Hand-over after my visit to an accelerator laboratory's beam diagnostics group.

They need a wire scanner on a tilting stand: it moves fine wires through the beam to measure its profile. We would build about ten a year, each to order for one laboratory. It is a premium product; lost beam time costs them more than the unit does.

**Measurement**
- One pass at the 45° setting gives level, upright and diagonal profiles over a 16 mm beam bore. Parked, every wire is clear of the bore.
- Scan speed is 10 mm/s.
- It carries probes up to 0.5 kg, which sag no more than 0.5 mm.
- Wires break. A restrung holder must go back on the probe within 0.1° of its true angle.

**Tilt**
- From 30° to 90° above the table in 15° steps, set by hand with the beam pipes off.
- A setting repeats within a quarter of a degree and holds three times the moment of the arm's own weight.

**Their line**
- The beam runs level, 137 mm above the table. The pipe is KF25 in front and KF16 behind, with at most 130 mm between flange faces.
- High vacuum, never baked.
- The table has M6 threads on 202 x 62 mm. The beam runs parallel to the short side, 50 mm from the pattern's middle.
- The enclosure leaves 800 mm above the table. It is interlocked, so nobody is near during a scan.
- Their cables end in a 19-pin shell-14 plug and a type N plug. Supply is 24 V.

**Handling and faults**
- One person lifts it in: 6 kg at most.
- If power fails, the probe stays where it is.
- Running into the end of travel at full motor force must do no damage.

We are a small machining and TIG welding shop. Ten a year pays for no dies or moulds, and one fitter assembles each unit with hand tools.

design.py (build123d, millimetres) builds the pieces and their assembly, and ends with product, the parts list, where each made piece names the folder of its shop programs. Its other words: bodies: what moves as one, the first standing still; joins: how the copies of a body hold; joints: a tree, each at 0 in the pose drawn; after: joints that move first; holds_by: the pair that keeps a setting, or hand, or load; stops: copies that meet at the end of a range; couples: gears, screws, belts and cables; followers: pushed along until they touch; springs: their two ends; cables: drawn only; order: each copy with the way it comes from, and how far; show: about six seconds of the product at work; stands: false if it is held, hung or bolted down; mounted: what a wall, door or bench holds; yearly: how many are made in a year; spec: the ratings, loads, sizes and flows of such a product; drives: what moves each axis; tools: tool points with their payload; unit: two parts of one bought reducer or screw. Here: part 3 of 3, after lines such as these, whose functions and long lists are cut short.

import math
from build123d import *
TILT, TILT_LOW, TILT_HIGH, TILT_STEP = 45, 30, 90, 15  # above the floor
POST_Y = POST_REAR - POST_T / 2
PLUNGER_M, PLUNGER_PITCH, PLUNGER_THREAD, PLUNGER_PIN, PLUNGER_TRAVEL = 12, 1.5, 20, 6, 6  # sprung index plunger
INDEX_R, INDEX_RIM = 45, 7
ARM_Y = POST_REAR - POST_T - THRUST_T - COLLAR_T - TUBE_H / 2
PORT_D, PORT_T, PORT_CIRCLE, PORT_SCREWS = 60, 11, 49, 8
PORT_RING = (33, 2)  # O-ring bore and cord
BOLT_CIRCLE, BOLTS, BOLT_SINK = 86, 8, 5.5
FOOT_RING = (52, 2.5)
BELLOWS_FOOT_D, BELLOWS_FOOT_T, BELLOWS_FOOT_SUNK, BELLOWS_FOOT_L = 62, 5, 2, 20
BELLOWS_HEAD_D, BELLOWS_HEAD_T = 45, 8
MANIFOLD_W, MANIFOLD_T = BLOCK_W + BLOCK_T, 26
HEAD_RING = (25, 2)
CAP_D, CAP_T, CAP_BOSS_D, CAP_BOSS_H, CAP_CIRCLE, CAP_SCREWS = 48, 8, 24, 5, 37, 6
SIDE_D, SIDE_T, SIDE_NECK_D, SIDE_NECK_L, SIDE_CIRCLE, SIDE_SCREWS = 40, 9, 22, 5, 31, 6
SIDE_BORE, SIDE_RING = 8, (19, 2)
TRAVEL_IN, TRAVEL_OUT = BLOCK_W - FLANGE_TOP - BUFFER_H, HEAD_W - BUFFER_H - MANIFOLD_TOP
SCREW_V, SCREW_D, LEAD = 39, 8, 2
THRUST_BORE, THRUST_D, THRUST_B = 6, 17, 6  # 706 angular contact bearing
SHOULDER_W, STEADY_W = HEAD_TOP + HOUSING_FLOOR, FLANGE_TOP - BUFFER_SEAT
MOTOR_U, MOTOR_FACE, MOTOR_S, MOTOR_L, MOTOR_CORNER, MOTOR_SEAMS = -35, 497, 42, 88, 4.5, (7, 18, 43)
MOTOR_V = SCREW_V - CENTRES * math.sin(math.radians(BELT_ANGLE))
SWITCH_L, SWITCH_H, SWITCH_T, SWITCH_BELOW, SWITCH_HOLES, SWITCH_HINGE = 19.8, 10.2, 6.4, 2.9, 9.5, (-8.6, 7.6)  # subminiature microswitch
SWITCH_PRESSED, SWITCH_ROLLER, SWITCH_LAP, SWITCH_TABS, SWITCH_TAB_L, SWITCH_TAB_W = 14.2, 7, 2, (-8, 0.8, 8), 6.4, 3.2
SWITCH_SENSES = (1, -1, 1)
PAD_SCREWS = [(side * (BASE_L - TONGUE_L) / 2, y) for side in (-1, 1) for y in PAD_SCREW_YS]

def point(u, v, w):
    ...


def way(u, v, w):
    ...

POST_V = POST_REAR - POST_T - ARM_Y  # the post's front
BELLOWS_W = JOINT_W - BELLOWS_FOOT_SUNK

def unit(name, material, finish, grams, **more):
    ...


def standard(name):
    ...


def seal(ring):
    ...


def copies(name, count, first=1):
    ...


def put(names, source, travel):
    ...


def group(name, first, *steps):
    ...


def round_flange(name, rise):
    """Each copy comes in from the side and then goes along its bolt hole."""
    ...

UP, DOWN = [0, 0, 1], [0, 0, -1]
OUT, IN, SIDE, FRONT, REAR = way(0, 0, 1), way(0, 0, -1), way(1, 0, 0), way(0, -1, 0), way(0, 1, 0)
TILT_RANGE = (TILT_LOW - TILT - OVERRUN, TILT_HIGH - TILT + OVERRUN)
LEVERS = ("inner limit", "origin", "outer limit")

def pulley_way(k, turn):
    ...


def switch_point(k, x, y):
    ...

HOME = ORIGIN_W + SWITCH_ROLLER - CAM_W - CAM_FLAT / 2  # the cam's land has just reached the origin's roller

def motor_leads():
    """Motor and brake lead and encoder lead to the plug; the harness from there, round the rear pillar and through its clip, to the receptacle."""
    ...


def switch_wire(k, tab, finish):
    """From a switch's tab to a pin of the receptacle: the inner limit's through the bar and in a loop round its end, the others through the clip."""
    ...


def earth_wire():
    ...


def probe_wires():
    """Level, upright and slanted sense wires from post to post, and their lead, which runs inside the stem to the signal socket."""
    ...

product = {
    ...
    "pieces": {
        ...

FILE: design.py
        "Circlip": unit("shaft circlip DIN 471 32 x 1.5, groove 30.3 x 1.6", "spring steel", "blackened spring steel", 3.5, flexible=True),
        "Nozzle seal": seal(PORT_RING),
        "Flange seal": seal(FOOT_RING),
        "Manifold seal": seal(HEAD_RING),
        "Port seal": seal(SIDE_RING),
        "Pad screw": standard("ISO7380 M4x10"),
        "Label screw": standard("ISO7380 M3x6"),
        "Foot screw": standard("ISO7380 M5x16"),
        "Post screw": standard("ISO10642 M6x20"),
        "Post dowel": standard("ISO2338 4x12"),
        "Clamp screw": standard("ISO4762 M6x30"),
        "Stop pin": standard("ISO2338 8x16"),
        "Nozzle screw": standard("ISO4762 M4x10"),
        "Flange dowel": standard("ISO2338 4x12"),
        "Flange bolt": standard("ISO4762 M5x35"),
        "Flange washer": standard("ISO7089 M5"),
        "Flange nut": standard("ISO4032 M5"),
        "Rod screw": standard("ISO4762 M4x16"),
        "Rod washer": standard("ISO7089 M5"),
        "Rod nut": standard("ISO4032 M5"),
        "Collar screw": standard("ISO4026 M4x4"),
        "Block bolt": standard("ISO4762 M5x40"),
        "Block washer": standard("ISO7089 M5"),
        "Manifold dowel": standard("ISO2338 4x12"),
        "Feedthrough screw": standard("ISO4762 M4x16"),
        "Probe screw": standard("ISO4762 M4x40"),
        "Fork dowel": standard("ISO2338 3x10"),
        "Fork screw": standard("ISO4762 M3x10"),
        "Cam screw": standard("ISO4026 M3x3"),
        "Nut screw": standard("ISO4762 M3x10"),
        "Housing screw": standard("ISO4762 M3x25"),
        "Lock nut": standard("ISO10511 M6x0.75"),
        "Pillar screw": standard("ISO10642 M4x16"),
        "Tension washer": standard("ISO7089 M4"),
        "Tension screw": standard("ISO4762 M4x16"),
        "Motor screw": standard("ISO4762 M3x8"),
        "Pulley screw": standard("ISO4026 M3x5"),
        "Plate screw": standard("ISO7380 M4x14"),
        "Bar screw": standard("ISO7380 M3x14"),
        "Clip washer": standard("ISO7089 M4"),
        "Clip screw": standard("ISO7380 M4x10"),
        "Switch washer": standard("ISO7089 M2"),
        "Switch screw": standard("ISO4762 M2x16"),
        "Panel screw": standard("ISO7380 M3x10"),
        "Receptacle screw": standard("ISO7380 M3x6"),
        "Earth washer": standard("ISO7089 M3"),
        "Earth screw": standard("ISO7380 M3x8"),
    },
    "bodies": {
        "stand": [*copies("End pad", 2), "Base plate-1", "Tipping label-1", "Post foot-1", "Post-1", "Stop pin-1", "Index plunger-1"],
        "plunger": ["Index pin-1"],
        "arm": [
            "Chamber tube-1", "End cap-1", "Chamber flange-1", "Port ring-1", "Nozzle seal-1", "Beam nozzle-1", *copies("Nozzle screw", PORT_SCREWS), "Foil cap-1",
            "Trunnion-1", "Thrust washer-1", "Circlip-1", "Flange seal-1", "Flange dowel-1", "Rod flange-1", "Stop sleeve-1",
            *copies("Flange bolt", BOLTS), *copies("Flange washer", BOLTS), *copies("Flange nut", BOLTS),
            *copies("Guide rod", 4), *copies("Rod screw", 4), *copies("Rod washer", 4), *copies("Rod nut", 4), *copies("Stop collar", 2), *copies("Collar screw", 2),
            "Bellows foot-1", "Bellows-1", "Steady bearing outer-1", "Head plate-1",
            "Bearing housing-1", *copies("Thrust bearing outer", 2), "Bearing cover-1", *copies("Housing screw", 4),
            *copies("Pillar", 4), *copies("Pillar screw", 4), "Motor plate-1", *copies("Tension washer", 4), *copies("Tension screw", 4),
            "Motor-1", *copies("Motor screw", 4), "Belt-1", "Motor plug-1",
            "Side plate-1", *copies("Plate screw", 3), "Switch bar-1", *copies("Bar screw", 3), *copies("Wire clip", 2), *copies("Clip washer", 2), *copies("Clip screw", 2),
            *copies("Switch", 3), *copies("Switch tabs", 3), *copies("Nut plate", 3), *copies("Switch washer", 6), *copies("Switch screw", 6), *copies("Grommet", 2),
            "Socket plate-1", *copies("Panel screw", 2), "Receptacle-1", *copies("Receptacle screw", 4), "Earth washer-1", "Earth lug-1", "Spring washer-1", "Earth screw-1",
        ],
        "carriage": [
            "Manifold-1", "Guide block-1", *copies("Ball bush", 4), *copies("Block bolt", 4), *copies("Block washer", 4), *copies("Block sleeve", 4),
            *copies("Manifold seal", 2), *copies("Manifold dowel", 2), "Bellows head-1",
            "Port stub-1", "Port seal-1", "Feedthrough-1", *copies("Feedthrough screw", SIDE_SCREWS), "Dust cap-1",
            "Probe cap-1", *copies("Probe screw", CAP_SCREWS), "Signal socket-1", "Stem-1", "Grommet-3", "Stem tip-1",
            *copies("Fork dowel", 2), "Fork-1", *copies("Fork screw", 2), *copies("Wire post", 5),
            "Cam rod-1", "Cam-1", "Cam screw-1", "Ball nut-1", *copies("Nut screw", 4),
        ],
        "spindle": ["Ball screw-1", "Steady bearing inner-1", *copies("Thrust bearing inner", 2), "Spacer-1", "Lock nut-1", "Pulley-2", *copies("Pulley screw", 2, 3)],
        "rotor": ["Motor shaft-1", "Pulley-1", *copies("Pulley screw", 2)],
        **{f"{name} lever": [f"Switch lever-{k}"] for k, name in enumerate(LEVERS, 1)},
    },
    # The set screws and the cam rod's thread take a thread locker. The motor plug hangs on its leads, and is listed with the arm
    "joins": [
        # All welds are TIG, with 4043 rod, and each vacuum seam lies on the vacuum side or goes right through, so that no lap traps air.
        # The trunnion's is welded inside, through the front port, and then the port ring's in its bore; outside, both are only stitched.
        # End cap and flange are butt welded through the wall. The port stub is welded on the floor of its recess.
        *[[name, "Chamber tube-1", "weld"] for name in ("End cap-1", "Chamber flange-1", "Port ring-1", "Trunnion-1")],
        ["Port stub-1", "Manifold-1", "weld"],
        *[[name, "Stem-1", "weld"] for name in ("Probe cap-1", "Stem tip-1")],  # butt welds, dressed flush
        *[[name, "Post-1", "press"] for name in (*copies("Post dowel", 2), "Stop pin-1")],
        ["Flange dowel-1", "Chamber flange-1", "press"],
        ["Stop sleeve-1", "Rod flange-1", "press"],
        *[[name, "Guide block-1", "press"] for name in copies("Block sleeve", 4)],
        *[[name, "Manifold-1", "press"] for name in copies("Manifold dowel", 2)],
        *[[name, "Stem tip-1", "press"] for name in copies("Fork dowel", 2)],
        ["Signal socket-1", "Probe cap-1", "press"],
        ["Steady bearing inner-1", "Ball screw-1", "press"],
        ["Circlip-1", "Trunnion-1", "snap"],
        ["Dust cap-1", "Feedthrough-1", "press"],
        ["Foil cap-1", "Beam nozzle-1", "crimp"],  # by hand
        *[[name, wall, "press"] for name, wall in zip(copies("Grommet", 3), ("Switch bar-1", "Switch bar-1", "Stem-1"))],
    ],
    # Belt and carriage run open, so the unit works in the beam line's interlocked enclosure.
    "joints": [
        {"name": "index", "type": "slide", "on": "stand", "moves": "plunger", "at": point(0, POST_V, INDEX_R), "axis": REAR, "range": [0, PLUNGER_TRAVEL]},
        {"name": "tilt", "type": "hinge", "on": "stand", "moves": "arm", "at": point(0, POST_Y - ARM_Y, 0), "axis": REAR, "range": list(TILT_RANGE),
         "after": {"index": PLUNGER_TRAVEL}, "holds_by": ["Post-1", "Trunnion-1"]},
        {"name": "scan", "type": "slide", "on": "arm", "moves": "carriage", "at": point(0, 0, MANIFOLD_W), "axis": OUT, "range": [-TRAVEL_IN, TRAVEL_OUT]},
        {"name": "screw", "type": "hinge", "on": "arm", "moves": "spindle", "at": point(0, SCREW_V, SHOULDER_W + THRUST_B), "axis": OUT},
        {"name": "motor", "type": "hinge", "on": "arm", "moves": "rotor", "at": point(MOTOR_U, MOTOR_V, MOTOR_FACE), "axis": OUT},
        *[{"name": name, "type": "hinge", "on": "arm", "moves": f"{name} lever", "at": switch_point(k, *SWITCH_HINGE), "axis": way(-SWITCH_SENSES[k], 0, 0), "range": [0, 10.5]} for k, name in enumerate(LEVERS)],
    ],
    "stops": [
        *[{"joint": "tilt", "at": end, "between": ["Trunnion-1", "Stop pin-1"]} for end in TILT_RANGE],
        {"joint": "scan", "at": -TRAVEL_IN, "between": ["Guide block-1", "Stop sleeve-1"]},
        {"joint": "scan", "at": TRAVEL_OUT, "between": ["Ball nut-1", "Bearing housing-1"]},
    ],
    "couples": [
        {"follows": "screw", "drive": "scan", "ratio": -360 / LEAD, "between": ["Ball screw-1", "Ball nut-1"], "unit": True},
        {"follows": "motor", "drive": "screw", "between": ["Pulley-1", "Pulley-2"], "belt": "Belt-1"},
    ],
    "followers": [{"joint": name, "between": [f"Switch lever-{k}", "Cam-1"], "toward": -1} for k, name in enumerate(LEVERS, 1)],
    "springs": [{"copy": "Bellows-1", "from": ["arm", point(0, 0, BELLOWS_W + BELLOWS_FOOT_L)], "to": ["carriage", point(0, 0, MANIFOLD_W - BELLOWS_HEAD_T)]}],
    # The driver is set to 0.75 A, half the motor's current: 0.15 N m at rest and 0.1 N m running give 380 N and 250 N through belt and screw.
    # The belt then pulls 16 N at most. The load of 100 N asks 0.03 N m of the brake.
    "drives": [{"joint": "scan", "by": ["Motor-1", "Motor shaft-1"], "rated": 250, "peak": 380, "speed": 10, "brake": True}],
    "tools": [{"on": "Fork-1", "at": point(0, 0, 0), "payload_kg": 0.5}],  # an allowance for heavier probes; the wires weigh next to nothing
    # Supply: driver, supply and fuses stand in a box of their own; all rails arrive at the receptacle, whose pins bear 7.5 A.
    #   24 V, 3 A from the driver: the motor's two phases (0.75 A, 4 pins) and, from its brake output, the brake (0.1 A, 2 pins),
    #     by the harness, the white plug and the black lead. The box's stop button cuts this rail: the motor stops and the brake closes.
    #   5 V, 0.1 A from the driver: the encoder, with A, B and index back to its counter input (5 pins), by the harness, the plug and the red lead.
    #   24 V, 10 mA from the driver's inputs: inner and outer limit (closed at rest) and origin (open at rest), a red and a white wire each (6 pins).
    #   Earth: the green wire from a pin of its own to the lug on the head plate.
    #   Signal: the sense wires, the lead up the stem, the signal socket and the feedthrough's pin, to a charge amplifier outside; it returns by chamber and cable screen.
    "cables": [
        *motor_leads(),
        *[switch_wire(k, tab, finish) for k in range(3) for tab, finish in ((0, "red plastic"), (1 if k == 1 else 2, "white plastic"))],
        earth_wire(),
        *probe_wires(),
    ],
    # Chamber, manifold and probe get their seal faces, fits and dowel holes after welding.
    # The signal lead is crimped to its socket and drawn through the stem on the bench; the feedthrough then only plugs in.
    # With the guide block let down on its stop, the bellows' head stands clear above it, and is held there while seal, manifold and probe go on.
    "order": [
        {"put": copies("End pad", 2)},
        put("Base plate-1", UP, 20),
        put(copies("Pad screw", len(PAD_SCREWS)), UP, 20),
        put("Tipping label-1", UP, 20),
        put(copies("Label screw", 2), UP, 20),
        group("pedestal", "Post-1", put("Stop pin-1", FRONT, 20), put(copies("Post dowel", 2), DOWN, 20), put("Post foot-1", DOWN, 20), put(copies("Post screw", 3), DOWN, 30)),
        put("@pedestal", UP, 20),
        put(copies("Foot screw", 4), UP, 25),
        group(
            "chamber", "Chamber tube-1",
            put("Trunnion-1", REAR, 20),
            put("Port ring-1", FRONT, 20),
            put("End cap-1", IN, 20),
            put("Chamber flange-1", OUT, 20),
            put("Thrust washer-1", REAR, 60),
            put("Nozzle seal-1", FRONT, 20),
            put("Beam nozzle-1", FRONT, 20),
            put(copies("Nozzle screw", PORT_SCREWS), FRONT, 30),
            put("Foil cap-1", FRONT, 20),
            put(["Flange seal-1", "Flange dowel-1"], OUT, 20),
        ),
        put("@chamber", FRONT, 60),
        put("Circlip-1", REAR, 30),
        put(["Index plunger-1", "Index pin-1"], REAR, 35),
        put("Clamp screw-1", SIDE, 45),
        group("block", "Guide block-1", put(copies("Block sleeve", 4), IN, 50), put(copies("Ball bush", 4), OUT, 30)),
        group("manifold", "Manifold-1", put("Port stub-1", SIDE, 20), put("Manifold dowel-1", IN, 15), put("Manifold dowel-2", OUT, 15)),
        group("probe", "Probe cap-1", put("Stem-1", IN, 15), put("Stem tip-1", IN, 15), put(copies("Fork dowel", 2), REAR, 20), put(["Signal socket-1", "Grommet-3"], SIDE, 30)),
        group("spindle", ["Ball screw-1", "Ball nut-1"], put(["Steady bearing outer-1", "Steady bearing inner-1"], IN, 15)),
        group("fork", "Fork-1", put(copies("Wire post", 5), FRONT, 15)),

        group(
            "head", "Head plate-1",
            put(copies("Pillar", 4), OUT, 20),
            put(copies("Pillar screw", 4), IN, 25),
            put("Side plate-1", OUT, 20),
            put(copies("Plate screw", 3), IN, 25),
            *[put(name, OUT, 15) for name in ("Earth washer-1", "Earth lug-1", "Spring washer-1", "Earth screw-1")],
            put("Socket plate-1", FRONT, 20),
            put(copies("Panel screw", 2), FRONT, 20),
            put("Receptacle-1", FRONT, 25),
            put(copies("Receptacle screw", 4), FRONT, 25),
            *[put(f"{name}-{k}", side, 15) for k, side in ((1, REAR), (2, OUT)) for name in ("Wire clip", "Clip washer", "Clip screw")],
        ),
        group(
            "motor", "Motor plate-1",
            put(["Motor-1", "Motor shaft-1"], OUT, 35),
            put(copies("Motor screw", 4), IN, 20),
            put("Pulley-1", IN, 25),
            *[put(f"Pulley screw-{k + 1}", pulley_way(0, 90 * k), 12) for k in range(2)],
        ),
        group(
            "switches", "Switch bar-1",
            put(copies("Grommet", 2), SIDE, 15),
            *[put([f"Switch-{k}", f"Switch lever-{k}", f"Switch tabs-{k}"], way(-1, 0, 0), 15) for k in (1, 2, 3)],
            put(copies("Nut plate", 3), way(-1, 0, 0), 15),
            put(copies("Switch washer", 6), SIDE, 15),
            put(copies("Switch screw", 6), SIDE, 25),
        ),
        group(
            "scanner", "Rod flange-1",
            put("Stop sleeve-1", OUT, 15),
            put(copies("Guide rod", 4), OUT, 20),
            put(copies("Rod screw", 4), IN, 30),
            put("Stop collar-1", OUT, 220),
            put("Collar screw-1", way(1, -1, 0), 12),
            put(["Bellows foot-1", "Bellows-1", "Bellows head-1"], IN, 130),
            put("@block", OUT, 170),
            put("Manifold seal-1", OUT, 130),
            put("@manifold", OUT, 130),
            put("Manifold seal-2", OUT, 100),
            put("@probe", OUT, 410),
            put(copies("Probe screw", CAP_SCREWS), OUT, 50),
            put(copies("Block washer", 4), OUT, 20),
            put(copies("Block bolt", 4), OUT, 50),
            put("Port seal-1", SIDE, 20),
            put("Feedthrough-1", SIDE, 60),
            put(copies("Feedthrough screw", SIDE_SCREWS), SIDE, 30),
            put("Dust cap-1", SIDE, 25),
            put("@fork", REAR, 20),
            put(copies("Fork screw", 2), REAR, 15),
            put("@spindle", OUT, 225),
            put(copies("Nut screw", 4), OUT, 20),
            put("Cam rod-1", OUT, 20),
            put("Stop collar-2", OUT, 45),
            put("@head", OUT, 100),
            put("Collar screw-2", way(1, -1, 0), 12),
            put(copies("Rod washer", 4), OUT, 20),
            put(copies("Rod nut", 4), OUT, 20),
            put("Bearing housing-1", OUT, 80),
            *[put([f"Thrust bearing outer-{k}", f"Thrust bearing inner-{k}"], OUT, 55) for k in (1, 2)],
            put("Bearing cover-1", OUT, 45),
            put(copies("Housing screw", 4), OUT, 35),
            put("Spacer-1", OUT, 45),
            put("Lock nut-1", OUT, 35),
            put("Pulley-2", OUT, 25),
            *[put(f"Pulley screw-{k + 3}", pulley_way(1, 90 * k), 12) for k in range(2)],
            put("Cam-1", OUT, 25),
            put("Cam screw-1", way(1, 1, 0), 10),
            put("Belt-1", OUT, 20),
            put("@motor", OUT, 35),
            put(copies("Tension washer", 4), OUT, 15),
            put(copies("Tension screw", 4), OUT, 25),
            put("@switches", SIDE, 30),
            put(copies("Bar screw", 3), FRONT, 20),
            put("Motor plug-1", way(-1, 0, 0), 20),
        ),
        put("@scanner", OUT, 300),
        *round_flange("Flange bolt", -45),
        *round_flange("Flange washer", 12),
        *round_flange("Flange nut", 12),
    ],
    "show": [
        {"move": {"scan": HOME}, "seconds": 0.8},
        {"move": {"scan": SWITCH_LAP - TRAVEL_IN}, "seconds": 1.4},
        {"move": {"scan": HOME, "index": PLUNGER_TRAVEL}, "seconds": 1},
        {"move": {"tilt": TILT_HIGH - TILT}, "seconds": 1},
        {"move": {"index": 0}, "seconds": 0.2},
        {"move": {"scan": SWITCH_LAP - TRAVEL_IN}, "seconds": 1},
        {"move": {"index": PLUNGER_TRAVEL}, "seconds": 0.2},
        {"move": {"tilt": 0, "scan": 0}, "seconds": 1},
        {"move": {"index": 0}, "seconds": 0.2},
    ],
    "stands": False,  # its weight lies beyond the base, which is bolted down
    "mounted": copies("End pad", 2),
    "spec": {
        "grams": 4600,
        "volts": 24,
        "loads": [
            {"joint": "tilt", "newton_metres": 36},  # three times the arm's weight at the lowest tilt
            {"on": "Manifold-1", "newtons": 100, "way": IN, "at": point(0, 0, MANIFOLD_W)},  # vacuum, bellows and weight
        ],
    },
}
